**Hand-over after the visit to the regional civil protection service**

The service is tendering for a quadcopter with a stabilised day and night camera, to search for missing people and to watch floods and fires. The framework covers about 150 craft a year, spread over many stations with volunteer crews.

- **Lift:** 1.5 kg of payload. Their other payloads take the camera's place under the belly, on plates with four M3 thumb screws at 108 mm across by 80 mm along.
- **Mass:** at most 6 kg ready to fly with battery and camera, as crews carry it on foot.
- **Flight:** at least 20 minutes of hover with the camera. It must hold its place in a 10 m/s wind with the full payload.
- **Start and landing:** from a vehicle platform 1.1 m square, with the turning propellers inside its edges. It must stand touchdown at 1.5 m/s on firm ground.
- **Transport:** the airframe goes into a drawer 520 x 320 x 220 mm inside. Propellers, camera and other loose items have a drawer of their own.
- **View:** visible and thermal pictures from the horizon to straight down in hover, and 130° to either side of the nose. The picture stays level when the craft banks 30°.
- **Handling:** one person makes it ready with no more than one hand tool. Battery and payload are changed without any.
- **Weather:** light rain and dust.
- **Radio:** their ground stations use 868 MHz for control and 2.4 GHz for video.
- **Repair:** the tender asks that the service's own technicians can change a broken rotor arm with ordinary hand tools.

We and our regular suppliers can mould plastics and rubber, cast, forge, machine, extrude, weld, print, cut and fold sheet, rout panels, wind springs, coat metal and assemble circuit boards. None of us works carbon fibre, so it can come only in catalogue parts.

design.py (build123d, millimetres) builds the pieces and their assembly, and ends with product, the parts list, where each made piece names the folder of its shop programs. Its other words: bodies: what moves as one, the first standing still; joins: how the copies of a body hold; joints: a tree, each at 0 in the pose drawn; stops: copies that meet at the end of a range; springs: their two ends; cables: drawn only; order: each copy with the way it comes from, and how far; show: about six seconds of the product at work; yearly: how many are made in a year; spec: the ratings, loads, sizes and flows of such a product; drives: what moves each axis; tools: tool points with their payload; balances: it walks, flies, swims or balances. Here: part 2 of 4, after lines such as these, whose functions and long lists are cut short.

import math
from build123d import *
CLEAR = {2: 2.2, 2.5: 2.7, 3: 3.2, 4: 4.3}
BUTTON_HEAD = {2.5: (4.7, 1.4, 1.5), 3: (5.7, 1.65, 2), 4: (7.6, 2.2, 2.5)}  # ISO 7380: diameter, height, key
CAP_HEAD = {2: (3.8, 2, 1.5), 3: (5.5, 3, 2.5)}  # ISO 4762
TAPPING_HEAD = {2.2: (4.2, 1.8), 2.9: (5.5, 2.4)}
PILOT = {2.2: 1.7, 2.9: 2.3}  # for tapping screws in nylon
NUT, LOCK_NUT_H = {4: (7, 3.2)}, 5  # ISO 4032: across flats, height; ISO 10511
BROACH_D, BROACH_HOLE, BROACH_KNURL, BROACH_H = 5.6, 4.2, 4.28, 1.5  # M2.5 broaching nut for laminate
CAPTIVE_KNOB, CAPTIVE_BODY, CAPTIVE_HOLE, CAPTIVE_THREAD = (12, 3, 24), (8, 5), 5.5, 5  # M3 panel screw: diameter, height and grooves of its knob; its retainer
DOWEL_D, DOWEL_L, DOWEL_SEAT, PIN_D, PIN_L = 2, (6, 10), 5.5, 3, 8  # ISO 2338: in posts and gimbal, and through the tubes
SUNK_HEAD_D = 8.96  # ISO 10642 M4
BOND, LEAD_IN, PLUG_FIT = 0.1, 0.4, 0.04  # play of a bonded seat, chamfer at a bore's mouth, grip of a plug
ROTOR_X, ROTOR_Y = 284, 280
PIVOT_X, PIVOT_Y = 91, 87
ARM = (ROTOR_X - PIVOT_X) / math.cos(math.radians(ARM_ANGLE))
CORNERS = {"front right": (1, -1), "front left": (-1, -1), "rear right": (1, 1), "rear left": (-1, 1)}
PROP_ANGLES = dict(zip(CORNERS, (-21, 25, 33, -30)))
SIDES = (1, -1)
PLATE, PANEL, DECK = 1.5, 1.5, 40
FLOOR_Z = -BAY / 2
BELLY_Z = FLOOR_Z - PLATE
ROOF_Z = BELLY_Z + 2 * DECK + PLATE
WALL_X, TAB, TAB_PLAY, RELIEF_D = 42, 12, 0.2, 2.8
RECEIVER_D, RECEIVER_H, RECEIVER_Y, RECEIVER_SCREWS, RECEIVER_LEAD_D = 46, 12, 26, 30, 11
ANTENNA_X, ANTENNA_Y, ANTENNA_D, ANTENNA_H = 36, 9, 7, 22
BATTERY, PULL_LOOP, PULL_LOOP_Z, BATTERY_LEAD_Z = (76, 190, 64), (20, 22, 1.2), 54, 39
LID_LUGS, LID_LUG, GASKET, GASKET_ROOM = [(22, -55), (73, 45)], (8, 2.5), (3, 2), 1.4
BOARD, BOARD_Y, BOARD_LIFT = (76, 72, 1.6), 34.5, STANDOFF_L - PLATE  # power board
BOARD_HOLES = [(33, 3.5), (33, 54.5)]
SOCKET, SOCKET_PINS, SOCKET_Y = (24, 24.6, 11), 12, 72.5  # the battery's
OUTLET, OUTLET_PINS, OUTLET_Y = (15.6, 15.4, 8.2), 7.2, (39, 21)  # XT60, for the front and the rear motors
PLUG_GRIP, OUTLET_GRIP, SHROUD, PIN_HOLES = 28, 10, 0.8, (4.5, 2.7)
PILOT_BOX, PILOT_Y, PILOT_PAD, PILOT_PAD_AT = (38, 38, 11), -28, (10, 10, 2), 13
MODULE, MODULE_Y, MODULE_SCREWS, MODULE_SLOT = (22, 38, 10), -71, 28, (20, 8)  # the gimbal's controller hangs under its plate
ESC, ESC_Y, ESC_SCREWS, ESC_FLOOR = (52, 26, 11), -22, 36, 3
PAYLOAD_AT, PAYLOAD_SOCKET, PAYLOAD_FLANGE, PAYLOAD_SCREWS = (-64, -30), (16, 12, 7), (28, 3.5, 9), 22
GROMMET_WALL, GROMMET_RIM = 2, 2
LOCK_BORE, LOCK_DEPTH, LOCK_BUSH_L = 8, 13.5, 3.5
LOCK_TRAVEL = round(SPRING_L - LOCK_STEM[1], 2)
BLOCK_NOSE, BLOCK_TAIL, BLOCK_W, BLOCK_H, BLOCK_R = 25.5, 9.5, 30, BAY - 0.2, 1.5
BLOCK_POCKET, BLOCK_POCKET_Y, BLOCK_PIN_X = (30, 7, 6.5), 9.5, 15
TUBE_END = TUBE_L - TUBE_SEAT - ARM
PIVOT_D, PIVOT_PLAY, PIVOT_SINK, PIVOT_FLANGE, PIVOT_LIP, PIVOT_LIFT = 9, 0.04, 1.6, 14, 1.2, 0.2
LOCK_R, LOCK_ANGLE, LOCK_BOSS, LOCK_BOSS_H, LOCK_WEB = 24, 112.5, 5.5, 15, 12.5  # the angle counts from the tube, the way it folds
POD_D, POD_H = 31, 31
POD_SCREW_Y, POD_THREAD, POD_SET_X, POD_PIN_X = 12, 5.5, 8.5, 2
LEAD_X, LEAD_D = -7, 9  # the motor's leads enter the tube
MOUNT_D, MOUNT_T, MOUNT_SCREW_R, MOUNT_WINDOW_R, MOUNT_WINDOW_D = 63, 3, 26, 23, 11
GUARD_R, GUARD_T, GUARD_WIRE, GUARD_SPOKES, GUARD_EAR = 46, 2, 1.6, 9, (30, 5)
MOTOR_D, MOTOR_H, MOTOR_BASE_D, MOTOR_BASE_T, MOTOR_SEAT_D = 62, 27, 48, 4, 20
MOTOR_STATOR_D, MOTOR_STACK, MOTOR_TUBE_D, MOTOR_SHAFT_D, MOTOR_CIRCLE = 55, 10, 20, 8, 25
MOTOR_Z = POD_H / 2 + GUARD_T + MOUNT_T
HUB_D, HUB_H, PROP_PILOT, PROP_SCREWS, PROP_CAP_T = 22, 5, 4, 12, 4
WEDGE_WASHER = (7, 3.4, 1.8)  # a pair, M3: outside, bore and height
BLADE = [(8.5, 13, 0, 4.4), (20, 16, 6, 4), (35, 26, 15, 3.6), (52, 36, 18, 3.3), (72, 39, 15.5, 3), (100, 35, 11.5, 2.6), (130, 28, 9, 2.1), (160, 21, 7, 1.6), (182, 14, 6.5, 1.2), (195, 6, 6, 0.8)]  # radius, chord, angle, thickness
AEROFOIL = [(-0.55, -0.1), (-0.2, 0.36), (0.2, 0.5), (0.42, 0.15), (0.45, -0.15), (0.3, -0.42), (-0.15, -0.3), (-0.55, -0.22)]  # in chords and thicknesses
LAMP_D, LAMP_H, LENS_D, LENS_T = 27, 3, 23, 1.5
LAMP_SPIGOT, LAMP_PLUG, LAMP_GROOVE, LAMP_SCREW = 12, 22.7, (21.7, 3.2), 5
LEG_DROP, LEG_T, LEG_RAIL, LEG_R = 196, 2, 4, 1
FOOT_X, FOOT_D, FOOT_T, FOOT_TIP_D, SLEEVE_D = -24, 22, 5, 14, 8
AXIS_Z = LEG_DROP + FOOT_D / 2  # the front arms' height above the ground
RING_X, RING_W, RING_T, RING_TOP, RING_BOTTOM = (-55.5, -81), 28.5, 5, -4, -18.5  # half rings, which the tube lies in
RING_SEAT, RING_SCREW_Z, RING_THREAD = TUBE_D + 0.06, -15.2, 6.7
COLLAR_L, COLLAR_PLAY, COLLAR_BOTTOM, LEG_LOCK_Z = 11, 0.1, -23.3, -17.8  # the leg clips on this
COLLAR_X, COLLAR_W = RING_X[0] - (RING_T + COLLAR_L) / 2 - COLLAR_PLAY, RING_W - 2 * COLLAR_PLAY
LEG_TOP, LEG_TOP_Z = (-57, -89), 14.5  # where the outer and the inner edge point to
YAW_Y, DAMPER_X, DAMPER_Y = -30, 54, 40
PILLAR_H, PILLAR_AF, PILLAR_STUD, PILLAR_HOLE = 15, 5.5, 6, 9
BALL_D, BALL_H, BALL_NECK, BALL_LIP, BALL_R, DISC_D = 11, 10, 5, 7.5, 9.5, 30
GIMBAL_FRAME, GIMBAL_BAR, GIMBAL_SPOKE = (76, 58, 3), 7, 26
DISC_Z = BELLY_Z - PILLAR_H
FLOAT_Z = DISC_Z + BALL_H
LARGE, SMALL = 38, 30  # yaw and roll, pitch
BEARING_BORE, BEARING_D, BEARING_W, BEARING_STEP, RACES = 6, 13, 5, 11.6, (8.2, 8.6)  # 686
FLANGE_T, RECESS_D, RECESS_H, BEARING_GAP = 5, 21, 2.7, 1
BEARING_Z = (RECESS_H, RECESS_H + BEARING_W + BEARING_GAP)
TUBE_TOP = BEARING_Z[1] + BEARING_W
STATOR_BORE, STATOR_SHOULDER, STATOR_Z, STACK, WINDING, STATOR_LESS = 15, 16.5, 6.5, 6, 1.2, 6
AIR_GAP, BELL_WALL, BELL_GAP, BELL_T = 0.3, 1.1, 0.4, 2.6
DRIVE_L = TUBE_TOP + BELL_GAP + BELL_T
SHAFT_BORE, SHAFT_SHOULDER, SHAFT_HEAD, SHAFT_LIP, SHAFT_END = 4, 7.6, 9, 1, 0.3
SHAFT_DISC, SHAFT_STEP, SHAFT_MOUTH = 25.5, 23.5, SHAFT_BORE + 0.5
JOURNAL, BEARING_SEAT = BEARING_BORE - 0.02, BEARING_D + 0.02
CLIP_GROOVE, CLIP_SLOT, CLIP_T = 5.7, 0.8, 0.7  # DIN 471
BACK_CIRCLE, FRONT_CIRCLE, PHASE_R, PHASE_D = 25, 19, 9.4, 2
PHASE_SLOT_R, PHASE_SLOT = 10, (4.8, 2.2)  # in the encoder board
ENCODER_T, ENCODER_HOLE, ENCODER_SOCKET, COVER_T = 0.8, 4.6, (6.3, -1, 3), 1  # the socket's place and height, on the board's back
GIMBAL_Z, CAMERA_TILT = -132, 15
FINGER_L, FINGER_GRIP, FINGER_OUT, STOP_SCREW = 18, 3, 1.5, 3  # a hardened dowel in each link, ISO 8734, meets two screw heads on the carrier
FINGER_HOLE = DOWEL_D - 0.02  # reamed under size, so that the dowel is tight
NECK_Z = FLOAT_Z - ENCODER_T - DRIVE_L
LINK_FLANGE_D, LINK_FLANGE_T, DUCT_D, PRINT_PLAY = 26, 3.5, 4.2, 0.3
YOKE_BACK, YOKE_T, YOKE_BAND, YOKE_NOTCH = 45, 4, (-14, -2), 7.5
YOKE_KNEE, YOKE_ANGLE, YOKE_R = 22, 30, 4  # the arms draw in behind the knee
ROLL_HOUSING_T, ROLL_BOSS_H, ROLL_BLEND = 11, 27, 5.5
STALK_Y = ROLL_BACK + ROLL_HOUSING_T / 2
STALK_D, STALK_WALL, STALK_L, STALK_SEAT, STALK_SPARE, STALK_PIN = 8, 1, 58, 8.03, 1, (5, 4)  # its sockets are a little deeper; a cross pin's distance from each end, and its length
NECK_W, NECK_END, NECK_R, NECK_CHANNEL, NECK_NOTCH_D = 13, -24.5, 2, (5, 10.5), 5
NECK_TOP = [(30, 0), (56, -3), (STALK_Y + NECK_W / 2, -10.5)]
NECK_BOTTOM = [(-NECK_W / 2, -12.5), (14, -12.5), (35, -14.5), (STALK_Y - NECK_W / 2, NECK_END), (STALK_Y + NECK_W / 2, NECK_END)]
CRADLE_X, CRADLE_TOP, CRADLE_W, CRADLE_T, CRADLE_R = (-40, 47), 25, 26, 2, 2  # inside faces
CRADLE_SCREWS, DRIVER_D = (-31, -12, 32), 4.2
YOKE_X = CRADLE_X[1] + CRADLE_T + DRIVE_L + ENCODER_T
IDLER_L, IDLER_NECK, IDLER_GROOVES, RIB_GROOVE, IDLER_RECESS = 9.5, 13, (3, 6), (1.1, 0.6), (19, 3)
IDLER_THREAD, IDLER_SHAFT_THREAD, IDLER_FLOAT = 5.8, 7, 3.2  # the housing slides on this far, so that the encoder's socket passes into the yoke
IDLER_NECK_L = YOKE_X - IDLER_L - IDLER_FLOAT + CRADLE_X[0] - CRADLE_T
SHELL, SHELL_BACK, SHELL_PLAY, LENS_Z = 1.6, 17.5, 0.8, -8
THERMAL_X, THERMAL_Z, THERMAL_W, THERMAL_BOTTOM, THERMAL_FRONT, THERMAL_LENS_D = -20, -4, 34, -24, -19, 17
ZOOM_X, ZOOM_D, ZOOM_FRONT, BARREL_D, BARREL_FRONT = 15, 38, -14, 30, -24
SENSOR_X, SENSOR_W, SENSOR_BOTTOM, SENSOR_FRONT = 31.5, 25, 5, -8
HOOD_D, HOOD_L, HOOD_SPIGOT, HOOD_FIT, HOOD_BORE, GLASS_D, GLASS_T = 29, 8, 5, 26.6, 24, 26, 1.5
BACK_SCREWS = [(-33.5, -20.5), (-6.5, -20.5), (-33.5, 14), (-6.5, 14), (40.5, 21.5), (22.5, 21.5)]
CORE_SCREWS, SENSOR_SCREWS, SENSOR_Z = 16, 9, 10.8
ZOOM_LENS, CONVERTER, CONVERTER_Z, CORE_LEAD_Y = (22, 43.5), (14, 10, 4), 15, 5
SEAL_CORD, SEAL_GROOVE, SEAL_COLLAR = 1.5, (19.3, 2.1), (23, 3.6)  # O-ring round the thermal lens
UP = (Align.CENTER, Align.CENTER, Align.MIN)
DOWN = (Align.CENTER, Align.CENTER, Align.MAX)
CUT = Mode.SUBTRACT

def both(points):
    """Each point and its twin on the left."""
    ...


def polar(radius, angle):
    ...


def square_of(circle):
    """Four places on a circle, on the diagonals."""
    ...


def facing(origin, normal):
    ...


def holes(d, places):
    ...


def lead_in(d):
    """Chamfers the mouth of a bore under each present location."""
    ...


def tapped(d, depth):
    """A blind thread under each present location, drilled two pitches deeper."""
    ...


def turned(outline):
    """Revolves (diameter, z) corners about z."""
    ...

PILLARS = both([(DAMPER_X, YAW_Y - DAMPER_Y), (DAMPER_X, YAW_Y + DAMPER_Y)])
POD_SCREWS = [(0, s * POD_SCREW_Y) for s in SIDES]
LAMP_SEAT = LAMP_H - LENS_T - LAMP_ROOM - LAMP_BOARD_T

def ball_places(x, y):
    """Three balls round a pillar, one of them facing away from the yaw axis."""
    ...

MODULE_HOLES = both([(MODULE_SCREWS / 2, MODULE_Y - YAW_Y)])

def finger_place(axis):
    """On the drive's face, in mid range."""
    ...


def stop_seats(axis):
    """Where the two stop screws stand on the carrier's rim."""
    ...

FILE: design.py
def make_drive_shaft():
    """Hollow for the harness, and in one piece with the disc that the next link is screwed to; its head pilots that link."""
    head, top, roof, step = SHAFT_HEAD - 0.04, DRIVE_L + SHAFT_LIP, DRIVE_L - BELL_T, DRIVE_L - BELL_T / 2
    with BuildPart() as shaft:
        turned([(SHAFT_BORE, SHAFT_END + 0.25), (SHAFT_MOUTH, SHAFT_END), (JOURNAL - 0.6, SHAFT_END), (JOURNAL, SHAFT_END + 0.3), (JOURNAL, RECESS_H - CLIP_SLOT), (CLIP_GROOVE, RECESS_H - CLIP_SLOT), (CLIP_GROOVE, RECESS_H),
                (JOURNAL, RECESS_H), (JOURNAL, TUBE_TOP), (SHAFT_SHOULDER, TUBE_TOP), (SHAFT_SHOULDER, roof), (SHAFT_DISC, roof), (SHAFT_DISC, step), (SHAFT_STEP, step),
                (SHAFT_STEP, DRIVE_L), (head, DRIVE_L), (head, top - 0.3), (head - 0.6, top), (SHAFT_MOUTH, top), (SHAFT_BORE, top - 0.25)])
        with Locations(*square_of(FRONT_CIRCLE)):
            Hole(2 / 2)
    return shaft.part


def back_disc(thickness, board):
    with BuildPart() as part:
        with BuildSketch():
            Circle(SMALL / 2)
            holes(CLEAR[2], square_of(BACK_CIRCLE))
            if board:
                holes(ENCODER_HOLE, [(0, 0)])
                with Locations((0, PHASE_SLOT_R)):
                    SlotOverall(*PHASE_SLOT, rotation=90, mode=CUT)
        extrude(amount=thickness)
    return part.part


def make_encoder_board():
    return back_disc(ENCODER_T, True)


def make_drive_cover():
    return back_disc(COVER_T, False)


STALK_TOP = GIMBAL_Z + SMALL / 2 + STALK_L - NECK_Z
STALK_BORE = STALK_D - 2 * STALK_WALL
NECK_FINGER = -finger_place("yaw")[0], finger_place("yaw")[1]


def stalk_socket(depth):
    """Reamed under each present location; it ends in the drill's point."""
    Cylinder(STALK_SEAT / 2, depth, align=DOWN, mode=CUT)
    with Locations((0, 0, -depth)):
        Cone(0, STALK_SEAT / 2, 0.3 * STALK_SEAT, align=DOWN, mode=CUT)
    lead_in(STALK_SEAT)


def neck_plan(flange=True):
    with BuildSketch() as plan:
        with Locations((0, STALK_Y / 2)):
            SlotCenterToCenter(STALK_Y, NECK_W, rotation=90)
        if flange:
            Circle(LINK_FLANGE_D / 2)
            fillet(plan.vertices().filter_by(lambda v: 1 < v.Y < LINK_FLANGE_D), NECK_W / 2)
    return plan.sketch


def make_yaw_neck():
    """Hangs under the yaw drive, and sweeps back and down to the stalk. The harness is laid into its open top."""
    with BuildPart() as neck:
        with BuildSketch(Plane.YZ):
            Polygon(*NECK_BOTTOM, *reversed(NECK_TOP), (-NECK_W / 2, 0), align=None)
        extrude(amount=NECK_W / 2, both=True)
        fillet(neck.edges().filter_by(lambda e: abs(e.center().X) > 1 and max(v.Z for v in e.vertices()) < -NECK_CHANNEL[1] - 1), NECK_R)
        extrude(neck_plan(flange=False), amount=NECK_END, mode=Mode.INTERSECT)
        with BuildSketch():
            add(neck_plan())
            Rectangle(2 * LINK_FLANGE_D, 2 * NECK_TOP[0][0], mode=Mode.INTERSECT)
        extrude(amount=-LINK_FLANGE_T)
        Cylinder(SHAFT_HEAD / 2, SHAFT_LIP + PRINT_PLAY, align=DOWN, mode=CUT)
        with BuildSketch(), Locations((0, STALK_Y / 2)):
            SlotCenterToCenter(STALK_Y, NECK_CHANNEL[0], rotation=90)
        extrude(amount=-NECK_CHANNEL[1], mode=CUT)
        with Locations(*square_of(FRONT_CIRCLE)):
            Hole(CLEAR[2] / 2)
            with Locations((0, 0, -LINK_FLANGE_T)):
                Cylinder(NECK_NOTCH_D / 2, -NECK_END, align=DOWN, mode=CUT)
        with Locations(NECK_FINGER):
            Cylinder(FINGER_HOLE / 2, FINGER_GRIP + 1, align=DOWN, mode=CUT)
        with Locations(facing((0, STALK_Y, NECK_END), (0, 0, -1))):
            Hole(STALK_BORE / 2)
            stalk_socket(STALK_TOP + STALK_SPARE - NECK_END)
        with Locations(facing((0, STALK_Y, STALK_TOP - STALK_PIN[0]), (-1, 0, 0))):
            Cylinder(DOWEL_D / 2, NECK_W, align=UP, mode=CUT)
    return neck.part


def make_stalk():
    """Bonded and pinned at both ends."""
    with BuildPart() as stalk:
        Cylinder(STALK_D / 2, STALK_L, align=UP)
        Hole(STALK_BORE / 2)
        with Locations(*[facing((0, 0, z), (-1, 0, 0)) for z in (STALK_PIN[0], STALK_L - STALK_PIN[0])]):
            Cylinder(DOWEL_D / 2, STALK_D, align=UP, mode=CUT)
    return stalk.part


def roll_housing_plan():
    with BuildSketch() as plan:
        Circle(SMALL / 2)
        Rectangle(NECK_W, ROLL_BOSS_H, align=(Align.CENTER, Align.MIN))
        fillet(plan.vertices().filter_by(lambda v: 1 < v.Y < SMALL / 2), ROLL_BLEND)
    return plan.sketch


def make_roll_housing():
    """Lies behind the roll drive, along z; the stalk enters its boss from +y."""
    with BuildPart() as housing:
        extrude(roll_housing_plan(), amount=ROLL_HOUSING_T / 2, both=True)
        Hole(RECESS_D / 2)
        with Locations(*square_of(BACK_CIRCLE)):
            Hole(CLEAR[2] / 2)
        with Locations(facing((0, ROLL_BOSS_H, 0), (0, 1, 0))):
            Cylinder(STALK_BORE / 2, ROLL_BOSS_H, align=DOWN, mode=CUT)
            stalk_socket(ROLL_BOSS_H - SMALL / 2 + STALK_SPARE)
        with Locations(facing((0, SMALL / 2 + STALK_PIN[0], 0), (-1, 0, 0))):
            Cylinder(DOWEL_D / 2, NECK_W, align=UP, mode=CUT)
    return housing.part


def yoke_corners(inset=0):
    """Knee and rear corner of the right arm, seen from above, on its outside or so far within."""
    outer = YOKE_X + YOKE_T
    corner = outer - (YOKE_BACK - YOKE_KNEE) * math.tan(math.radians(YOKE_ANGLE))
    knee_back, corner_back = (inset * math.tan(math.radians(angle / 2)) for angle in (YOKE_ANGLE, 90 - YOKE_ANGLE))
    return [(outer - inset, YOKE_KNEE - knee_back), (corner - corner_back, YOKE_BACK - inset)]


def make_yoke():
    """One band, from the idler round the roll drive's face to the pitch drive. Both rings are drilled in one jig, after bending."""
    (low, high), right = YOKE_BAND, [(YOKE_X + YOKE_T / 2, 0), *yoke_corners(YOKE_T / 2)]
    with BuildPart() as yoke:
        with BuildSketch(Plane.XY.offset(low)):
            with BuildLine():
                FilletPolyline(*right, *[(-x, y) for x, y in reversed(right)], radius=YOKE_R + YOKE_T / 2)
            trace(line_width=YOKE_T)
        extrude(amount=high - low, dir=(0, 0, 1))
        with Locations(*[Plane.YZ.offset(s * (YOKE_X + YOKE_T / 2)).location for s in SIDES]):
            Cylinder(SMALL / 2, YOKE_T)
            Cylinder(RECESS_D / 2, YOKE_T, mode=CUT)
            with Locations(*square_of(BACK_CIRCLE)):
                Cylinder(CLEAR[2] / 2, YOKE_T, mode=CUT)
        with Locations((YOKE_X, 0, high)):
            Box(YOKE_T, SMALL / 2, YOKE_NOTCH, align=Align.MIN, mode=CUT)  # the harness comes in along the band's edge
        with Locations(Plane.XZ.offset(-YOKE_BACK).location):
            Cylinder(LINK_FLANGE_D / 2, YOKE_T, align=UP)
            for d, places in ((SHAFT_HEAD, [(0, 0)]), (CLEAR[2], square_of(FRONT_CIRCLE)), (FINGER_HOLE, [finger_place("roll")])):
                with Locations(*places):
                    Cylinder(d / 2, YOKE_T, align=UP, mode=CUT)
    return yoke.part


def make_idler_housing():
    """Takes the place of a drive on the left of the yoke. It is steel, and balances the head about the roll axis."""
    seat, (width, depth), (recess, deep) = IDLER_L - BEARING_W, RIB_GROOVE, IDLER_RECESS
    grooves = [(SMALL - 2 * sunk, z + s * width / 2) for z in IDLER_GROOVES for sunk, s in ((0, -1), (depth, -1), (depth, 1), (0, 1))]
    with BuildPart() as housing:
        turned([(BEARING_STEP, deep), (recess, deep), (recess, 0), (SMALL - 0.6, 0), (SMALL, 0.3), *grooves, (SMALL, IDLER_L - 0.8), (SMALL - 1.6, IDLER_L),
                (BEARING_SEAT + 0.6, IDLER_L), (BEARING_SEAT, IDLER_L - 0.3), (BEARING_SEAT, seat), (BEARING_STEP, seat)])
        with Locations(*[facing((x, y, 0), (0, 0, -1)) for x, y in square_of(BACK_CIRCLE)]):
            tapped(2, IDLER_THREAD)
    return housing.part


def make_idler_shaft():
    """Stands on the cradle's left cheek at z = 0."""
    tip = IDLER_NECK_L + IDLER_FLOAT + BEARING_W + 1
    with BuildPart() as shaft:
        turned([(0, 0), (IDLER_NECK, 0), (IDLER_NECK, IDLER_NECK_L - 0.5), (IDLER_NECK - 1, IDLER_NECK_L), (JOURNAL, IDLER_NECK_L), (JOURNAL, tip - 0.5), (JOURNAL - 1, tip), (0, tip)])
        with Locations(facing((0, 0, 0), (0, 0, -1))):
            tapped(3, IDLER_SHAFT_THREAD)
    return shaft.part


def make_cradle():
    """A strap over the camera, from the idler to the pitch drive."""
    left, right = CRADLE_X
    with BuildPart() as cradle:
        with BuildSketch(Plane.XZ):
            with BuildLine():
                FilletPolyline((left - CRADLE_T / 2, -CRADLE_W), (left - CRADLE_T / 2, CRADLE_TOP + CRADLE_T / 2), (right + CRADLE_T / 2, CRADLE_TOP + CRADLE_T / 2),
                               (right + CRADLE_T / 2, -CRADLE_W), radius=CRADLE_R + CRADLE_T / 2)
            trace(line_width=CRADLE_T)
        extrude(amount=CRADLE_W, both=True)
        with BuildSketch(Plane.YZ):
            Circle(CRADLE_W / 2)
            Rectangle(CRADLE_W, 2 * CRADLE_TOP, align=(Align.CENTER, Align.MIN))
        extrude(amount=YOKE_X, both=True, mode=Mode.INTERSECT)
        with BuildSketch(Plane.YZ.offset(right)):
            Circle((SHAFT_HEAD + BOND) / 2)
            with Locations(*square_of(FRONT_CIRCLE)):
                Circle(CLEAR[2] / 2)
            with Locations(finger_place("pitch")[::-1]):
                Circle(FINGER_HOLE / 2)
        extrude(amount=CRADLE_T, mode=CUT)
        with BuildSketch(Plane.YZ.offset(left)):
            Circle(CLEAR[3] / 2)
            with Locations(*square_of(FRONT_CIRCLE)):
                Circle(DRIVER_D / 2)  # the driver reaches the other cheek's screws
        extrude(amount=-CRADLE_T, mode=CUT)
        with Locations(*[(x, 0, CRADLE_TOP) for x in CRADLE_SCREWS]):
            Cylinder(CLEAR[2.5] / 2, CRADLE_T, align=UP, mode=CUT)
    return cradle.part


def camera_rooms(inset):
    """Thermal box, zoom drum and sensor box as seen from the front, each with the place of its front face."""
    with BuildSketch() as thermal, Locations((THERMAL_X, (CRADLE_TOP + THERMAL_BOTTOM) / 2)):
        RectangleRounded(THERMAL_W - 2 * inset, CRADLE_TOP - THERMAL_BOTTOM - 2 * inset, 4 - inset)
    with BuildSketch() as zoom, Locations((ZOOM_X, LENS_Z)):
        Circle(ZOOM_D / 2 - inset)
    with BuildSketch() as sensor, Locations((SENSOR_X, (CRADLE_TOP + SENSOR_BOTTOM) / 2)):
        RectangleRounded(SENSOR_W - 2 * inset, CRADLE_TOP - SENSOR_BOTTOM - 2 * inset, 3 - inset)
    return [(thermal.sketch, THERMAL_FRONT + inset), (zoom.sketch, ZOOM_FRONT + inset), (sensor.sketch, SENSOR_FRONT + inset)]


def make_camera_shell():
    """Open at the back, where the modules go in on their plate."""
    back, forward = Plane.XZ.offset(-SHELL_BACK), (0, -1, 0)
    outside, inside = camera_rooms(0), camera_rooms(SHELL)
    with BuildPart() as shell:
        for outline, front in outside:
            extrude(back * outline, amount=SHELL_BACK - front, dir=forward)
        fillet(shell.faces().sort_by(Axis.Y)[0].edges(), 1.5)
        with Locations(facing((ZOOM_X, ZOOM_FRONT, LENS_Z), forward)):
            Cone(ZOOM_D / 2 - 1, BARREL_D / 2, 4, align=UP)
            Cylinder(BARREL_D / 2, ZOOM_FRONT - BARREL_FRONT, align=UP)
        with Locations(facing((THERMAL_X, THERMAL_FRONT, THERMAL_Z), forward)):
            Cone(THERMAL_LENS_D / 2 + 3.5, THERMAL_LENS_D / 2 + 2, 1.5, align=UP)
        with Locations(facing((CRADLE_X[1] - SHELL_PLAY, 0, 0), (1, 0, 0))):
            Cylinder(STALK_D / 2, CRADLE_X[1] - ZOOM_X, align=DOWN)  # the harness comes in along the pitch axis
        with Locations((THERMAL_X - 9, THERMAL_FRONT, 16)), Locations(*[(0, 0, 2.6 * k) for k in (-1, 0, 1)]):
            Box(12, 1.2, 1.2, mode=CUT)  # ribbing
        with Locations((THERMAL_X - 11.5, THERMAL_FRONT, -17.5)), Locations(*[(2.6 * k, 0, 0) for k in (-1, 0, 1)]):
            Box(1.2, 1.2, 7, mode=CUT)
        for outline, front in inside:
            extrude(back * outline, amount=SHELL_BACK - front, dir=forward, mode=CUT)
        with Locations(*[facing((x, SHELL_BACK, z), (0, 1, 0)) for x, z in BACK_SCREWS]):
            Cylinder(2.9, 9, align=DOWN)
            Cylinder(PILOT[2.2] / 2, 9, align=DOWN, mode=CUT)
        with Locations(*[(x, 0, CRADLE_TOP) for x in CRADLE_SCREWS]):
            Cylinder(2.9, 6.5, align=DOWN)
            Cylinder(PILOT[2.2] / 2, 6.5, align=DOWN, mode=CUT)
        with Locations(facing((ZOOM_X, 0, LENS_Z), forward)):
            Cylinder((HOOD_FIT + PRINT_PLAY) / 2, -BARREL_FRONT, align=UP, mode=CUT)
        with Locations(facing((THERMAL_X, THERMAL_FRONT, THERMAL_Z), forward)):
            Cylinder(SEAL_COLLAR[0] / 2, SEAL_COLLAR[1], align=DOWN)
            Cylinder(THERMAL_LENS_D / 2 + PRINT_PLAY, 2 * SEAL_COLLAR[1], mode=CUT)
            Cylinder(SEAL_GROOVE[0] / 2, SEAL_GROOVE[1], align=DOWN, mode=CUT)
        with Locations(facing((CRADLE_X[1], 0, 0), (1, 0, 0))):
            Cylinder(DUCT_D / 2, CRADLE_X[1] - ZOOM_X, align=DOWN, mode=CUT)
        with Locations((ZOOM_X - ZOOM_D / 2, CORE_LEAD_Y - DUCT_D / 2, LENS_Z)):
            Box(2 * DUCT_D, SHELL_BACK, DUCT_D, align=(Align.CENTER, Align.MIN, Align.CENTER), mode=CUT)  # the thermal core's lead slides in with the modules
    return shell.part


MODULE_SCREWS_BEHIND = [(x + s * step / 2, z) for x, z, step in ((THERMAL_X, THERMAL_Z, CORE_SCREWS), (ZOOM_X, LENS_Z, CORE_SCREWS), (SENSOR_X, SENSOR_Z, SENSOR_SCREWS)) for s in SIDES]


def make_camera_back():
    """Carries the three modules, and sheds their heat."""
    outlines = [outline for outline, _ in camera_rooms(0)]
    with BuildPart() as plate:
        with BuildSketch():
            add(outlines)
            holes(CLEAR[2.5], BACK_SCREWS)
            holes(CLEAR[2], MODULE_SCREWS_BEHIND)
        extrude(amount=PANEL)
    return plate.part


def make_lens_hood():
    glass = HOOD_L - 2 * GLASS_T
    with BuildPart() as hood:
        turned([(HOOD_BORE, -HOOD_SPIGOT), (HOOD_FIT - 0.8, -HOOD_SPIGOT), (HOOD_FIT, 0.4 - HOOD_SPIGOT), (HOOD_FIT, 0), (HOOD_D, 0), (HOOD_D, HOOD_L - 0.5), (HOOD_D - 1, HOOD_L),
                (GLASS_D + BOND, HOOD_L), (GLASS_D + BOND, glass), (HOOD_BORE, glass)])
    return hood.part


# ---------------------------------------------------------------- bought

def shank(d, length):
    turned([(0, 0), (d, 0), (d, 0.12 * d - length), (0.76 * d, -length), (0, -length)])


def key_socket(key, top, depth):
    with BuildSketch(Plane.XY.offset(top)) as socket:
        RegularPolygon(key / 2, 6, major_radius=False)
    extrude(socket.sketch, amount=-depth, mode=CUT)


def make_button_screw(d, length):
    head, height, key = BUTTON_HEAD[d]
    with BuildPart() as screw:
        shank(d, length)
        turned([(0, 0), (head, 0), (head, 0.15 * height), (0.91 * head, 0.4 * height), (0.72 * head, 0.76 * height), (1.2 * key, height), (0, height)])
        key_socket(key, height, 0.6 * height)
    return screw.part


def make_cap_screw(d, length):
    head, height, key = CAP_HEAD[d]
    with BuildPart() as screw:
        shank(d, length)
        turned([(0, 0), (head, 0), (head, 0.9 * height), (0.91 * head, height), (0, height)])
        key_socket(key, height, 0.55 * height)
    return screw.part


def make_sunk_screw(length):
    with BuildPart() as screw:
        shank(4, length)
        Cone(4 / 2, SUNK_HEAD_D / 2, (SUNK_HEAD_D - 4) / 2, align=DOWN)
        key_socket(2.5, 0, 1.7)
    return screw.part


def make_tapping_screw(d, length):
    head, height = TAPPING_HEAD[d]
    with BuildPart() as screw:
        turned([(0, -length), (0.2 * d, -length), (d, 0.8 * d - length), (d, 0), (head, 0), (head, 0.58 * height), (0.66 * head, height), (0, height)])
        with Locations((0, 0, height)), PolarLocations(0, 2, angular_range=180):
            Box(0.55 * head, 0.2 * d, 0.5 * height, align=DOWN, mode=CUT)
    return screw.part


def make_captive_screw():
    """Its knob bears on the retainer at z = 0; eased, its thread rises into the retainer and stays behind the lip."""
    (head, height, grooves), neck = CAPTIVE_KNOB, CAPTIVE_BODY[1] + PANEL
    with BuildPart() as screw:
        with BuildSketch():
            Circle(head / 2)
            with PolarLocations(head / 2, grooves):
                Rectangle(0.6, 0.6, rotation=45, mode=CUT)
        extrude(amount=height)
        turned([(0, 0), (2.3, 0), (2.3, -neck), (3, -neck), (3, 0.4 - neck - CAPTIVE_THREAD), (2.3, -neck - CAPTIVE_THREAD), (0, -neck - CAPTIVE_THREAD)])
    return screw.part


def make_screw_retainer():
    """Its knurled shank cuts into the laminate below z = 0."""
    (body, height), knurl, lip = CAPTIVE_BODY, CAPTIVE_HOLE + 2 * PLUG_FIT, CAPTIVE_THREAD - PANEL + 0.3
    with BuildPart() as retainer:
        turned([(CLEAR[3], -PANEL), (knurl, -PANEL), (knurl, 0), (body, 0), (body, height), (2.5, height), (2.5, lip), (CLEAR[3], lip)])
    return retainer.part


def make_dowel(d, length):
    with BuildPart() as dowel:
        Cylinder(d / 2, length, align=UP)
        chamfer(dowel.edges().filter_by(GeomType.CIRCLE), 0.1 * d)
    return dowel.part


def make_lens_seal():
    with BuildPart() as ring:
        Torus((THERMAL_LENS_D + SEAL_CORD) / 2, SEAL_CORD / 2)
    return ring.part


def make_nut(d):
    flats, height = NUT[d]
    with BuildPart() as nut:
        with BuildSketch():
            RegularPolygon(flats / 2, 6, major_radius=False)
            Circle(d / 2, mode=CUT)
        extrude(amount=height)
    return nut.part


def make_lock_nut():
    with BuildPart() as nut:
        add(make_nut(4))
        turned([(4, NUT[4][1]), (6.6, NUT[4][1]), (6.6, LOCK_NUT_H - 0.5), (5.6, LOCK_NUT_H), (4, LOCK_NUT_H)])
    return nut.part


def make_broaching_nut():
    """Its knurled shank cuts into the laminate below z = 0."""
    with BuildPart() as nut:
        turned([(2.5, -PANEL), (BROACH_KNURL, -PANEL), (BROACH_KNURL, 0), (BROACH_D, 0), (BROACH_D, BROACH_H), (2.5, BROACH_H)])
    return nut.part


def make_set_screw(d, length):
    with BuildPart() as screw:
        shank(d, length)
        key_socket(d / 2, 0, 0.65 * d)
    return screw.part


def make_pillar(stud=0):
    """Tapped right through, or at one end only if it has a stud."""
    with BuildPart() as pillar:
        Cylinder(0.59 * PILLAR_AF, PILLAR_H, align=UP)
        chamfer(pillar.edges().filter_by(GeomType.CIRCLE), 0.08 * PILLAR_AF)
        with BuildSketch():
            RegularPolygon(PILLAR_AF / 2, 6, major_radius=False, rotation=30)
        extrude(amount=PILLAR_H, mode=Mode.INTERSECT)
        with Locations((0, 0, PILLAR_H)):
            Cylinder(3 / 2, stud or PILLAR_H, align=DOWN, mode=CUT)
        if stud:
            shank(3, stud)
    return pillar.part


def make_ring(outer, bore, height):
    """Spacers, bearing rings and magnets."""
    with BuildPart() as ring:
        Cylinder(outer / 2, height, align=UP)
        Hole(bore / 2)
    return ring.part


def make_circlip():
    inner = CLIP_GROOVE / 2
    with BuildPart() as clip:
        with BuildSketch():
            with Locations((0, 0.25)):
                Circle(inner + 1.05)
            with Locations(*both([(1.95, -1.7)])):
                Rectangle(2.4, 3.8, align=(Align.CENTER, Align.MAX))
            Circle(inner + 2.7, mode=Mode.INTERSECT)
            Circle(inner, mode=CUT)
            Rectangle(1.5, 8, align=(Align.CENTER, Align.MAX), mode=CUT)
            holes(1.2, both([(1.95, -3.9)]))
        extrude(amount=CLIP_T)
    return clip.part


def make_grommet(length, width, panel):
    """For a round hole or a slot along y, in a panel under z = 0."""
    with BuildPart() as grommet:
        for more, top, depth, mode in ((GROMMET_RIM, panel, panel, Mode.ADD), (0, 0, panel, Mode.ADD), (GROMMET_RIM, -panel, panel, Mode.ADD), (-GROMMET_WALL, panel, 3 * panel, CUT)):
            with BuildSketch(Plane.XY.offset(top)):
                if length > width:
                    SlotOverall(length + 2 * more, width + 2 * more, rotation=90)
                else:
                    Circle(width / 2 + more)
            extrude(amount=-depth, mode=mode)
        fillet([edge for end in (0, -1) for edge in grommet.faces().sort_by(Axis.Z)[end].outer_wire().edges()], 0.4 * panel)
    return grommet.part


def make_damper_ball():
    """A hollow ball with a neck and a lip for each plate."""
    end = BALL_H / 2
    with BuildPart() as ball:
        with BuildSketch(Plane.XZ):
            with BuildLine():
                ThreePointArc((BALL_LIP / 2, -end), (BALL_D / 2, 0), (BALL_LIP / 2, end))
                for s in SIDES:
                    Polyline(*[(d / 2, s * z) for d, z in ((BALL_LIP, end), (BALL_NECK, end), (BALL_NECK, end + PANEL), (BALL_LIP, end + PANEL), (BALL_LIP - 2, end + 2 * PANEL), (2.5, end + 2 * PANEL), (2.5, end - 1))])
                ThreePointArc((1.25, 1 - end), (BALL_D / 2 - 1.5, 0), (1.25, end - 1))
            make_face()
        revolve(axis=Axis.Z)
    return ball.part


def make_motor_base():
    with BuildPart() as base:
        Cylinder(MOTOR_BASE_D / 2, MOTOR_BASE_T, align=UP)
        Cylinder(MOTOR_TUBE_D / 2, MOTOR_H - 6, align=UP)
        Hole(MOTOR_SHAFT_D / 2 + 0.05)
        with Locations(*square_of(MOTOR_CIRCLE)):
            Hole(3 / 2)
        with PolarLocations(19, 8, 22.5):
            Hole(3)
        with Locations((-15, 0)):
            Box(10, LEAD_D - 1, MOTOR_BASE_T, align=UP, mode=CUT)  # the leads leave here
    return base.part


def stator(d, bore, z, stack, winding):
    """Twelve wound teeth."""
    with BuildPart() as part:
        with Locations((0, 0, z)):
            Cylinder(d / 2, stack, align=UP)
        with BuildSketch(Plane.XY.offset(z - winding)):
            Circle(d / 2 - 0.6)
            Circle(bore / 2 + 1, mode=CUT)
            with PolarLocations(d / 2, 12, 15):
                Rectangle(d, d / 30, mode=CUT)
        extrude(amount=stack + 2 * winding)
        Hole(bore / 2)
    return part.part


def make_motor_stator():
    return stator(MOTOR_STATOR_D, MOTOR_TUBE_D, MOTOR_BASE_T + 4, MOTOR_STACK, 2.5)


def make_motor_bell():
    top, inside, seam = MOTOR_H - 2, MOTOR_STATOR_D + 0.6, MOTOR_H / 2
    with BuildPart() as part:
        turned([(inside + 1.4, 3), (MOTOR_D, 3), (MOTOR_D, seam - 0.4), (MOTOR_D - 0.8, seam), (MOTOR_D, seam + 0.4), (MOTOR_D, top - 5), (MOTOR_D - 2, top - 2), (MOTOR_D - 7, top), (MOTOR_SEAT_D, top),
                (MOTOR_SEAT_D, MOTOR_H), (PROP_PILOT, MOTOR_H), (PROP_PILOT, MOTOR_H + 4), (0, MOTOR_H + 4), (0, 0.5), (MOTOR_SHAFT_D, 0.5), (MOTOR_SHAFT_D, MOTOR_H - 5.9),
                (MOTOR_SEAT_D, MOTOR_H - 5.9), (MOTOR_SEAT_D, top - 2.5), (inside - 3, top - 2.5), (inside, top - 4), (inside, 5), (inside + 1.4, 5)])
        with BuildSketch(Plane.XY.offset(top)), PolarLocations(18.5, 6, 30):
            RectangleRounded(13, 11, 3)  # air windows
        extrude(amount=-2.6, mode=CUT)
        with Locations(*both([(PROP_SCREWS / 2, 0, MOTOR_H)])):
            Cylinder(3 / 2, 5.5, align=DOWN, mode=CUT)
    return part.part


def make_propeller(hand):
    """Two blades along x; hand 1 lifts when it turns anticlockwise, seen from above."""
    with BuildPart() as blade:
        for radius, chord, angle, thick in BLADE:
            points = [Vector(hand * chord * u, thick * v).rotate(Axis.Z, hand * angle) + (0, HUB_H / 2) for u, v in AEROFOIL]
            with BuildSketch(Plane.YZ.offset(radius)):
                with BuildLine():
                    Spline(*points)
                    Line(points[-1], points[0])
                make_face()
        loft()
    with BuildPart() as propeller:
        Cylinder(HUB_D / 2, HUB_H, align=UP)
        with PolarLocations(0, 2):
            add(blade.part)
        Hole(PROP_PILOT / 2 + 0.02)
        with Locations(*both([(PROP_SCREWS / 2, 0)])):
            Hole(CLEAR[3] / 2)
    return propeller.part


def cased(size, screws=(), fins=0):
    """An electronic unit that stands on z = 0, with M2.5 holes in its base."""
    with BuildPart() as unit:
        with BuildSketch():
            RectangleRounded(*size[:2], 2)
        extrude(amount=size[2])
        if fins:
            with Locations((0, 0, size[2])), GridLocations(1, size[1] / (fins + 1), 1, fins):
                Box(size[0], 1.8, 3, align=DOWN, mode=CUT)
        for place in screws:
            with Locations(place):
                Cylinder(2.5 / 2, 5, align=UP, mode=CUT)
    return unit.part


ESC_HOLES = both([(ESC_SCREWS / 2, 0)])
RADIO_HOLES = [(0, s * MODULE_SCREWS / 2) for s in SIDES]
RECEIVER_HOLES = both([(RECEIVER_SCREWS / 2, 0)])


def make_speed_controller():
    with BuildPart() as unit:
        add(cased(ESC, fins=5))
        with Locations(*[(x, y, ESC[2]) for x, y in ESC_HOLES]):
            CounterBoreHole(CLEAR[2.5] / 2, BUTTON_HEAD[2.5][0] / 2 + 0.3, ESC[2] - ESC_FLOOR)
    return unit.part


def make_battery():
    """Its webbing loop draws it out of the bay."""
    width, reach, thickness = PULL_LOOP
    with BuildPart() as pack:
        Box(*BATTERY, align=UP)
        fillet(pack.edges(), 3)
        with BuildSketch(Plane.XY.offset(PULL_LOOP_Z)), Locations((0, BATTERY[1] / 2)):
            SlotOverall(2 * reach, width, rotation=90)
            SlotOverall(2 * reach - 6, width - 6, rotation=90, mode=CUT)
        extrude(amount=thickness)
    return pack.part


def keyed(width, height, more, mode):
    """The nose of a plug, from y = 0 toward -y: two of its corners are cut off."""
    with BuildSketch(Plane.XZ) as nose, Locations((0, height / 2)):
        Rectangle(width - 2 * SHROUD + more, height - 2 * SHROUD + more)
        chamfer(nose.vertices().group_by(Axis.X)[0], height / 5)
    extrude(nose.sketch, amount=height, mode=mode)


def make_socket(width, length, height):
    """Lies on the board, with its mouth at y = 0."""
    with BuildPart() as socket:
        Box(width, length, height, align=(Align.CENTER, Align.MAX, Align.MIN))
        keyed(width, height, 0, CUT)
    return socket.part


def make_plug(width, height, grip):
    with BuildPart() as plug:
        Box(width, grip, height, align=(Align.CENTER, Align.MIN, Align.MIN))
        chamfer(plug.edges().filter_by(Axis.Y), SHROUD)
        keyed(width, height, PLUG_FIT, Mode.ADD)
    return plug.part


def make_payload_socket():
    """Its flange lies on the lower plate, with its mouth flush with the belly."""
    width, length, height = PAYLOAD_SOCKET
    with BuildPart() as socket:
        with Locations((0, -PLATE, height / 2)):
            Box(*PAYLOAD_FLANGE, align=(Align.CENTER, Align.MAX, Align.CENTER))
        Box(width, length, height, align=(Align.CENTER, Align.MAX, Align.MIN))
        keyed(width, height, 0, CUT)
        with Locations(*[facing((s * PAYLOAD_SCREWS / 2, 0, height / 2), (0, 1, 0)) for s in SIDES]):
            Cylinder(2 / 2, length, align=DOWN, mode=CUT)
    return socket.part


def make_receiver():
    with BuildPart() as puck:
        Cylinder(RECEIVER_D / 2, RECEIVER_H, align=UP)
        fillet(puck.edges().group_by(Axis.Z)[-1], 4)
        with Locations((0, 12, RECEIVER_H)):
            Cylinder(3.5, 1, align=UP)  # arming button
        with Locations(*RECEIVER_HOLES):
            Cylinder(2.5 / 2, 6, align=UP, mode=CUT)
    return puck.part

def make_antenna():
    with BuildPart() as antenna:
        Cylinder(ANTENNA_D / 2, ANTENNA_H, align=UP)
        fillet(antenna.edges().group_by(Axis.Z)[-1], 2.5)
        shank(4, 8)
    return antenna.part


def make_gimbal_stator(d):
    return stator(d - STATOR_LESS, STATOR_BORE, STATOR_Z, STACK, WINDING)


def make_gimbal_magnets(d):
    return make_ring(d - 2 * BELL_WALL - BOND / 2, d - STATOR_LESS + 2 * AIR_GAP, STACK)


def camera_module(size, screws, lens=None):
    """Stands on the camera's back plate at z = 0, and looks along z."""
    with BuildPart() as module:
        with BuildSketch():
            RectangleRounded(size[0], size[2], 2 if lens else 1)
        extrude(amount=size[1])
        if lens:
            d, length = lens
            turned([(0, 0), (d, 0), (d, length), (d - 2, length), (d - 3, length - 1.5), (0, length - 0.8)])
        with Locations(*both([(screws / 2, 0)])):
            Cylinder(2 / 2, 4.5, align=UP, mode=CUT)
    return module.part


# ---------------------------------------------------------------- where each copy goes, and in which order

PLACES, BODIES, JOINS, LOCKS = {}, {"frame": []}, [], {}
LEVEL = Pos(Z=AXIS_Z)
GIMBAL = LEVEL * Pos(0, YAW_Y, GIMBAL_Z)
CAMERA = GIMBAL * Rot(X=CAMERA_TILT)
HERE, HANDS = Location(), {1: "Right", -1: "Left"}
ABOVE, BELOW, FRONT, REAR, RIGHT, LEFT = (0, 0, 1), (0, 0, -1), (0, -1, 0), (0, 1, 0), (1, 0, 0), (-1, 0, 0)


def point(frame, at=(0, 0, 0)):
    return [round(v, 3) for v in (frame * Pos(*at)).position]


def way(frame, towards):
    return [round(v, 5) for v in (frame * Pos(*towards)).position - frame.position]


def on(places, z, normal=ABOVE):
    return [facing((x, y, z), normal) for x, y in places]


def join(firsts, seconds, how):
    JOINS.extend([first, second, how] for first in firsts for second in seconds)


class Group:
    """Pieces that are put together on one bench, in the order of the calls. Places and ways count in the group's frame."""

    def __init__(self, name, frame=LEVEL, body="frame"):
        self.name, self.frame, self.body, self.steps = name, frame, body, []

    def place(self, piece, places, body=None):
        copies = []
        for place in places:
            PLACES.setdefault(piece, []).append(self.frame * place)
            copies.append(f"{piece}-{len(PLACES[piece])}")
        BODIES.setdefault(body or self.body, []).extend(copies)
        return copies

    def step(self, copies, side=None, travel=40):
        self.steps.append({"put": copies, "from": way(self.frame, side), "travel": travel} if side else {"put": copies})
        return copies

    def put(self, piece, places, side=None, travel=40, body=None):
        return self.step(self.place(piece, places, body), side, travel)

    def screw(self, piece, places, travel=15, body=None):
        """Each goes in along its own axis."""
        return [copy for place in places for copy in self.put(piece, [place], way(place, ABOVE), travel, body)]

    def press(self, piece, place, into, body=None):
        """A dowel or an insert that stands on its own z = 0, and is pressed home along its axis."""
        copies = self.screw(piece, [place], body=body)
        join(copies, into, "press")
        return copies

    def take(self, group, side=None, travel=60, **more):
        self.steps.append({"group": group.name, "steps": group.steps})
        self.step(["@" + group.name], side, travel)
        self.steps[-1].update(more)


def arm_height(sy):
    """The rear arms lie a deck higher, so that they fold past the front ones."""
    return DECK if sy > 0 else 0


def arm_frame(sx, sy):
    """On the rotor's axis, with x outward along the tube."""
    return LEVEL * Location((sx * ROTOR_X, sy * ROTOR_Y, arm_height(sy)), math.degrees(math.atan2(sy, sx)))


def build_motor(corner, frame, spin):
    motor = Group(f"{corner} motor", frame * Pos(Z=MOTOR_Z), f"{corner} arm")
    motor.step(motor.place("Motor base", [HERE]) + motor.place("Motor stator", [HERE]) + motor.place("Motor bell", [spin], f"{corner} rotor"))
    motor.put("Motor plate", [Pos(Z=-MOUNT_T)], BELOW)
    motor.screw("Button screw M3x6", on(square_of(MOTOR_CIRCLE), -MOUNT_T, BELOW))
    return motor


def build_lamp(corner, frame):
    lamp = Group(f"{corner} lamp", frame * facing((TUBE_END, 0, 0), RIGHT), f"{corner} arm")
    bezel = lamp.put("Lamp bezel", [HERE])
    join(lamp.put("Lamp board", [Pos(Z=LAMP_SEAT)], ABOVE), bezel, "glue")
    join(lamp.put("Lamp lens", [Pos(Z=LAMP_H - LENS_T)], ABOVE), bezel, "glue")
    return lamp


def fit_lock(group, name, mouth, housing):
    """Spring, button and bush go into the bore under mouth."""
    floor, flange, out = mouth * Pos(Z=-LOCK_DEPTH), mouth * Pos(Z=-LOCK_BUSH_L), way(mouth, ABOVE)
    spring, button, bush = group.put("Lock spring", [floor], out, 20) + group.put("Lock button", [flange], out, 20, name) + group.put("Lock bush", [flange], out, 20)
    join([bush], housing, "glue")
    LOCKS[name] = {"on": group.body, "floor": group.frame * floor, "spring": spring, "button": button, "bush": bush, "housing": housing[0]}


LEG_PLATES = {-1: "leg plate", 1: "rear leg plate"}


def build_leg(corner, sx, sy):
    leg, cheek, hub, hand = Group(f"{corner} leg", arm_frame(sx, sy), f"{corner} leg"), RING_W / 2 + LEG_T, FOOT_T / 2 + LEG_T, -sx * sy
    drop = LEG_DROP + arm_height(sy)
    foot = Group(f"{corner} foot", leg.frame * facing((FOOT_X, 0, -drop), REAR), leg.body)
    foot.put("Foot", [HERE])
    foot.put("Foot sleeve", [Pos(Z=-FOOT_T / 2)], ABOVE)
    leg.put(f"Left {LEG_PLATES[sy]}", [HERE])
    leg.put("Leg ring", [Plane.YZ.offset(x).location for x in RING_X], FRONT)
    leg.screw("Leg screw", [facing((x, cheek, RING_SCREW_Z), REAR) for x in RING_X])
    leg.take(foot, FRONT, 30)
    leg.put(f"Right {LEG_PLATES[sy]}", [HERE], FRONT)
    leg.screw("Leg screw", [facing((x, -cheek, RING_SCREW_Z), FRONT) for x in RING_X])
    leg.screw("Foot screw", [facing((FOOT_X, hand * hub, -drop), (0, hand, 0))], 20)
    leg.screw("Foot nut", [facing((FOOT_X, -hand * hub, -drop), (0, -hand, 0))])
    return leg


def leg_locks(corner):
    return [f"{corner} leg lock {number}" for number in (1, 2)]


def fit_legs(drone):
    for corner, signs in CORNERS.items():
        pressed = {LOCKS[name]["button"]: way(LOCKS[name]["floor"], (0, 0, -LOCK_TRAVEL)) for name in leg_locks(corner)}
        drone.take(build_leg(corner, *signs), BELOW, aside=pressed)


def spin_of(corner):
    sx, sy = CORNERS[corner]
    return Rot(Z=PROP_ANGLES[corner] - math.degrees(math.atan2(sy, sx)))


def build_arm(corner, sx, sy):
    arm, root = Group(f"{corner} arm", arm_frame(sx, sy), f"{corner} arm"), Pos(X=-ARM) * Rot(X=180 if sy > 0 else 0)
    block = arm.put(f"{HANDS[sx]} root block", [root])
    fit_lock(arm, f"{corner} lock", root * facing((*polar(LOCK_R, sx * LOCK_ANGLE), FLOOR_Z), BELOW), block)
    arm.put("Arm grommet", [facing((-ARM - BLOCK_TAIL, 0, 0), LEFT)], LEFT, 10)
    tube = arm.put("Arm tube", [HERE], RIGHT)
    join(block, tube, "glue")
    arm.press("Tube pin", root * Pos(BLOCK_PIN_X, 0, FLOOR_Z + BLOCK_H - PIN_L), block)
    collar = arm.put("Leg collar", [Pos(X=COLLAR_X)], RIGHT, 110)
    arm.press("Tube pin", Pos(COLLAR_X, 0, LEG_TOP_Z - PIN_L), collar)
    for s, name in zip(SIDES, leg_locks(corner)):
        fit_lock(arm, name, facing((COLLAR_X, s * COLLAR_W / 2, LEG_LOCK_Z), (0, s, 0)), collar)
    pod = arm.put("Pod", [HERE], RIGHT)
    arm.press("Tube pin", Pos(POD_PIN_X, 0, POD_H / 2 - PIN_L), pod)
    join(collar + pod, tube, "glue")
    arm.put("Guard plate", [Pos(Z=POD_H / 2)], ABOVE)
    arm.screw("Button screw M4x6", on(POD_SCREWS, POD_H / 2 + GUARD_T))
    arm.take(build_lamp(corner, arm.frame), RIGHT, 40)
    arm.screw("Lamp screw", on([(POD_SET_X, 0)], LAMP_GROOVE[0] / 2 + LAMP_SCREW))
    arm.take(build_motor(corner, arm.frame, spin_of(corner)), ABOVE)
    arm.screw("Button screw M3x5", on(square_of(2 * MOUNT_SCREW_R), POD_H / 2, BELOW))
    return arm


def fit_propellers(drone):
    for corner, (sx, sy) in CORNERS.items():
        seat, rotor = LEVEL.inverse() * arm_frame(sx, sy) * Pos(Z=MOTOR_Z + MOTOR_H) * spin_of(corner), f"{corner} rotor"
        drone.put("Anticlockwise propeller" if sx * sy < 0 else "Clockwise propeller", [seat], ABOVE, body=rotor)
        drone.put("Propeller cap", [seat * Pos(Z=HUB_H)], ABOVE, body=rotor)
        drone.put("Wedge washer", [seat * p for p in on(both([(PROP_SCREWS / 2, 0)]), HUB_H + PROP_CAP_T)], ABOVE, body=rotor)
        drone.screw("Cap screw M3x16", [seat * p for p in on(both([(PROP_SCREWS / 2, 0)]), HUB_H + PROP_CAP_T + WEDGE_WASHER[2])], body=rotor)


def build_wall(name, deck, side):
    """The wall stands at z = 0 of its group, with its speed controller outside."""
    turn = Pos(Z=DECK) * Rot(X=180) if deck else HERE
    wall = Group(name, LEVEL * turn * Plane.YZ.offset(side * (WALL_X + PANEL / 2)).location)
    outward = Pos(X=ESC_Y) * Rot(X=90 - 90 * side)
    sheet = wall.put("Side wall", [Pos(Z=-PANEL / 2)])
    join(sheet, ["Top plate-1" if deck else "Lower plate-1"], "glue")
    join(sheet, wall.screw("Broaching nut", [outward * p for p in on(ESC_HOLES, -PANEL / 2, BELOW)]), "press")
    wall.put("Speed controller", [outward * Pos(Z=PANEL / 2)], (0, 0, side))
    wall.screw("Button screw M2.5x6", [outward * p for p in on(ESC_HOLES, PANEL / 2 + ESC_FLOOR)], 20)
    return wall


def bearing(group, housing, z, side, moving):
    """Bonded in its housing with retaining compound; gives its inner ring."""
    outer, inner = group.step(group.place("Bearing outer ring", [Pos(Z=z)]) + group.place("Bearing inner ring", [Pos(Z=z)], moving), side, 20)
    join([outer], housing, "glue")
    return inner


def fit_captive_screw(group, piece, seat, panel):
    retainer, _ = group.step(group.place("Screw retainer", [seat]) + group.place(piece, [seat * Pos(Z=CAPTIVE_BODY[1])]), way(seat, ABOVE), 20)
    join([retainer], panel, "press")


def fit_finger(group, drive, axis, link, grip=FINGER_GRIP):
    """The dowel that ends a link's travel."""
    group.press("Stop finger", group.frame.inverse() * drive * facing((*finger_place(axis), DRIVE_L + grip), BELOW), link)


def build_drive(name, frame, size, fixed, moving, turn=0):
    drive, rotor = Group(f"{name} drive", frame, fixed), Group(f"{name} rotor", frame * Rot(Z=turn), moving)
    carrier = drive.put(f"{size} carrier", [HERE])
    drive.screw("Stop screw", stop_seats(name))
    rings = [bearing(drive, carrier, z, side, moving) for z, side in zip(BEARING_Z, (BELOW, ABOVE))]
    join(drive.put(f"{size} stator", [HERE], ABOVE), carrier, "glue")
    shaft, bell = rotor.put("Drive shaft", [HERE]), rotor.put(f"{size} bell", [HERE], ABOVE)
    join(rotor.put(f"{size} magnet ring", [Pos(Z=STATOR_Z)], BELOW), bell, "glue")
    join(shaft, bell + rings, "glue")
    drive.take(rotor, ABOVE, 30)
    drive.put("Circlip", [Pos(Z=RECESS_H - CLIP_T)], BELOW, 10, moving)
    join(drive.put("Encoder magnet", [Pos(Z=SHAFT_END)], BELOW, 10, moving), shaft, "glue")
    drive.put("Encoder board", [Pos(Z=-ENCODER_T)], BELOW, 10)
    return drive


YAW_DRIVE = LEVEL * Pos(0, YAW_Y, FLOAT_Z - ENCODER_T) * Rot(Y=180)
ROLL_DRIVE = GIMBAL * Plane.XZ.offset(-YOKE_BACK - DRIVE_L).location
PITCH_DRIVE = GIMBAL * Plane((YOKE_X - ENCODER_T, 0, 0), x_dir=ABOVE, z_dir=LEFT).location
IDLER = GIMBAL * Plane.YZ.offset(-YOKE_X).location


def build_camera():
    modules = Group("camera modules", CAMERA * Plane.XZ.offset(-SHELL_BACK).location, "camera")
    back = modules.put("Camera back", [Pos(Z=-PANEL)])
    for piece, x, z in (("Thermal core", THERMAL_X, THERMAL_Z), ("Zoom camera", ZOOM_X, LENS_Z), ("Camera sensor module", SENSOR_X, SENSOR_Z)):
        modules.put(piece, [Pos(x, z)], ABOVE)
    modules.screw("Cap screw M2x5", on(MODULE_SCREWS_BEHIND, -PANEL, BELOW))
    join(modules.put("Core converter", [Pos(THERMAL_X, CONVERTER_Z)], ABOVE), back, "glue")
    camera, mouth = Group("camera", CAMERA, "camera"), facing((ZOOM_X, BARREL_FRONT, LENS_Z), FRONT)
    shell = camera.put("Camera shell", [HERE])
    camera.put("Lens seal", [facing((THERMAL_X, THERMAL_FRONT + SEAL_GROOVE[1] / 2, THERMAL_Z), FRONT)], FRONT, 10)
    camera.take(modules, REAR)
    join(back, shell, "glue")  # bedded in silicone against the rain
    camera.screw("Tapping screw 2.2x6.5", [facing((x, SHELL_BACK + PANEL, z), REAR) for x, z in BACK_SCREWS])
    hood = camera.put("Lens hood", [mouth], FRONT)
    join(hood, shell, "glue")
    join(camera.put("Lens window", [mouth * Pos(Z=HOOD_L - 2 * GLASS_T)], FRONT), hood, "glue")
    return camera


def build_pitch_axis():
    """Drive, cradle and idler are screwed together in the open, and go into the yoke as one."""
    axis, cradle, idler = Group("pitch axis", CAMERA, "camera"), Group("cradle", CAMERA, "camera"), Group("idler", IDLER, "yoke")
    strap = cradle.put("Cradle", [HERE])
    fit_finger(cradle, PITCH_DRIVE * Rot(Z=-CAMERA_TILT), "pitch", strap, CRADLE_T)
    cradle.put("Idler shaft", [facing((CRADLE_X[0] - CRADLE_T, 0, 0), LEFT)], LEFT)
    cradle.screw("Button screw M3x8", [facing((CRADLE_X[0], 0, 0), RIGHT)])
    bearing(idler, idler.put("Idler housing", [HERE]), IDLER_L - BEARING_W, ABOVE, "camera")
    axis.take(build_drive("pitch", PITCH_DRIVE, "Small", "yoke", "camera", -CAMERA_TILT))
    axis.take(cradle, LEFT, 20)
    axis.screw("Cap screw M2x4", [facing((CRADLE_X[1], y, z), LEFT) for y, z in square_of(FRONT_CIRCLE)])
    axis.take(idler, LEFT, 20)
    return axis, idler


def build_head():
    """Yoke, roll drive, pitch axis and camera."""
    head, yoke, tilt = Group("gimbal head", GIMBAL, "yoke"), Group("yoke", GIMBAL, "yoke"), Rot(X=CAMERA_TILT)
    fit_finger(yoke, ROLL_DRIVE, "roll", yoke.put("Yoke", [HERE]))
    yoke.take(build_drive("roll", ROLL_DRIVE, "Large", "yaw arm", "yoke"), REAR, 30)
    yoke.screw("Cap screw M2x6", [facing((x, YOKE_BACK - YOKE_T, z), FRONT) for x, z in square_of(FRONT_CIRCLE)])
    axis, idler = build_pitch_axis()
    head.take(axis)
    head.take(yoke, path=[[IDLER_FLOAT - BOND, 0, 0], [0, YOKE_BACK, 0]], aside={copy: [IDLER_FLOAT, 0, 0] for step in idler.steps for copy in step["put"]})
    for side in SIDES:
        ring = Plane((side * (YOKE_X + YOKE_T), 0, 0), x_dir=REAR, z_dir=(side, 0, 0)).location
        head.put("Drive cover", [ring], (side, 0, 0))
        head.screw("Cap screw M2x10", [ring * p for p in on(square_of(BACK_CIRCLE), COVER_T)])
    head.take(build_camera(), way(tilt, BELOW))
    head.screw("Tapping screw 2.2x6.5", [tilt * p for p in on([(x, 0) for x in CRADLE_SCREWS], CRADLE_TOP + CRADLE_T)], body="camera")
    return head


def build_yaw_arm(behind):
    arm, (inset, length), top = Group("yaw arm", LEVEL * Pos(Y=YAW_Y), "yaw arm"), STALK_PIN, NECK_Z + STALK_TOP
    neck = arm.put("Yaw neck", [Pos(Z=NECK_Z)])
    fit_finger(arm, YAW_DRIVE, "yaw", neck)
    stalk = arm.put("Stalk", [Pos(0, STALK_Y, top - STALK_L)], BELOW)
    housing = arm.put("Roll housing", [behind], BELOW)
    join(stalk, neck + housing, "glue")
    for z, link in ((top - inset, neck), (top - STALK_L + inset, housing)):
        arm.press("Stalk pin", facing((length - NECK_W / 2, STALK_Y, z), LEFT), link)
    return arm


def build_gimbal():
    """One unit with its controller: four captive screws and a plug hold it."""
    gimbal, behind = Group("gimbal", LEVEL * Pos(Y=YAW_Y)), Pos(Z=GIMBAL_Z) * Plane.XZ.offset(-STALK_Y).location
    plate = gimbal.put("Gimbal plate", [Pos(Z=FLOAT_Z)])
    join(gimbal.put("Gimbal frame", [Pos(Z=FLOAT_Z - GIMBAL_FRAME[2])], BELOW), plate, "glue")
    for x, y in [(x, y - YAW_Y) for x, y in PILLARS]:
        balls = gimbal.put("Damper ball", [Pos(x + dx, y + dy, DISC_Z + BALL_H / 2) for dx, dy in ball_places(x, y)], BELOW)
        disc = gimbal.put("Damper disc", [Location((x, y, DISC_Z - PANEL), math.degrees(math.atan2(y, x)))], BELOW)
        join(balls, plate + disc, "snap")
        fit_captive_screw(gimbal, "Mount screw", facing((x, y, DISC_Z - PANEL), BELOW), disc)
    gimbal.put("Gimbal controller", [Plane((0, MODULE_Y - YAW_Y, FLOAT_Z), x_dir=REAR, z_dir=BELOW).location], BELOW)
    gimbal.screw("Button screw M2.5x6", on(MODULE_HOLES, FLOAT_Z + PANEL))
    gimbal.take(build_drive("yaw", YAW_DRIVE, "Large", "frame", "yaw arm"), BELOW)
    gimbal.screw("Cap screw M2x6", on(square_of(BACK_CIRCLE), FLOAT_Z + PANEL))
    gimbal.take(build_yaw_arm(behind), BELOW)
    gimbal.screw("Cap screw M2x6", on(square_of(FRONT_CIRCLE), NECK_Z - LINK_FLANGE_T, BELOW), 20, "yaw arm")
    gimbal.take(build_head(), FRONT)
    gimbal.put("Drive cover", [behind * Pos(Z=-ROLL_HOUSING_T / 2 - COVER_T)], REAR, body="yaw arm")
    gimbal.screw("Cap screw M2x16", [behind * p for p in on(square_of(BACK_CIRCLE), -ROLL_HOUSING_T / 2 - COVER_T, BELOW)], 20, "yaw arm")
    return gimbal


BOARD_TOP = ROOF_Z + BOARD_LIFT + BOARD[2]
OUTLETS = [Location((sx * BOARD[0] / 2, OUTLET_Y[sy > 0], 0), -90 * sx) for sx, sy in CORNERS.values()]
PAYLOAD_MOUTH = Plane((PAYLOAD_AT[0] + PAYLOAD_SOCKET[2] / 2, PAYLOAD_AT[1], BELLY_Z), x_dir=REAR, z_dir=LEFT).location


def plug_in(group, piece, place, socket):
    """Its spring contacts hold it"""
    join(group.put(piece, [place], way(place, REAR), 20), [socket], "press")


def fit_electronics(drone):
    """All is reached from above, and then closed under the cover."""
    pads = drone.put("Autopilot pad", on(both([(PILOT_PAD_AT, PILOT_Y + s * PILOT_PAD_AT) for s in SIDES]), ROOF_Z), ABOVE)
    join(pads, ["Top plate-1"] + drone.put("Autopilot", [Pos(0, PILOT_Y, ROOF_Z + PILOT_PAD[2])], ABOVE), "glue")
    power = Group("power board", LEVEL * Pos(Z=BOARD_TOP))
    board = power.put("Power board", [Pos(0, BOARD_Y, -BOARD[2])])
    join(board, power.put("Battery socket", [Pos(Y=SOCKET_Y)], ABOVE) + power.put("Power socket", OUTLETS, ABOVE), "solder")
    drone.take(power, ABOVE)
    drone.screw("Button screw M3x6", on(both(BOARD_HOLES), BOARD_TOP))
    for number, outlet in enumerate(OUTLETS, 1):
        plug_in(drone, "Power plug", Pos(Z=BOARD_TOP) * outlet, f"Power socket-{number}")
    join(drone.put("Cover gasket", [Pos(Z=ROOF_Z)], ABOVE), ["Top plate-1"], "glue")
    drone.put("Electronics cover", [Pos(Z=ROOF_Z)], ABOVE)
    drone.screw("Button screw M3x6", on(both(LID_LUGS), ROOF_Z + BOARD_LIFT + LID_LUG[1]))


def fit_pivots(drone, sy, face):
    """The bushes over (1) or under (-1) a row of arms."""
    for corner, (sx, row) in CORNERS.items():
        if row == sy:
            seat = facing((sx * PIVOT_X, sy * PIVOT_Y, arm_height(sy) + face * (PIVOT_LIFT - BELLY_Z)), (0, 0, face))
            drone.screw("Pivot bush", [seat], body=f"{corner} arm")
            drone.screw("Pivot screw", [seat * Pos(Z=PIVOT_LIP)], body=f"{corner} arm")
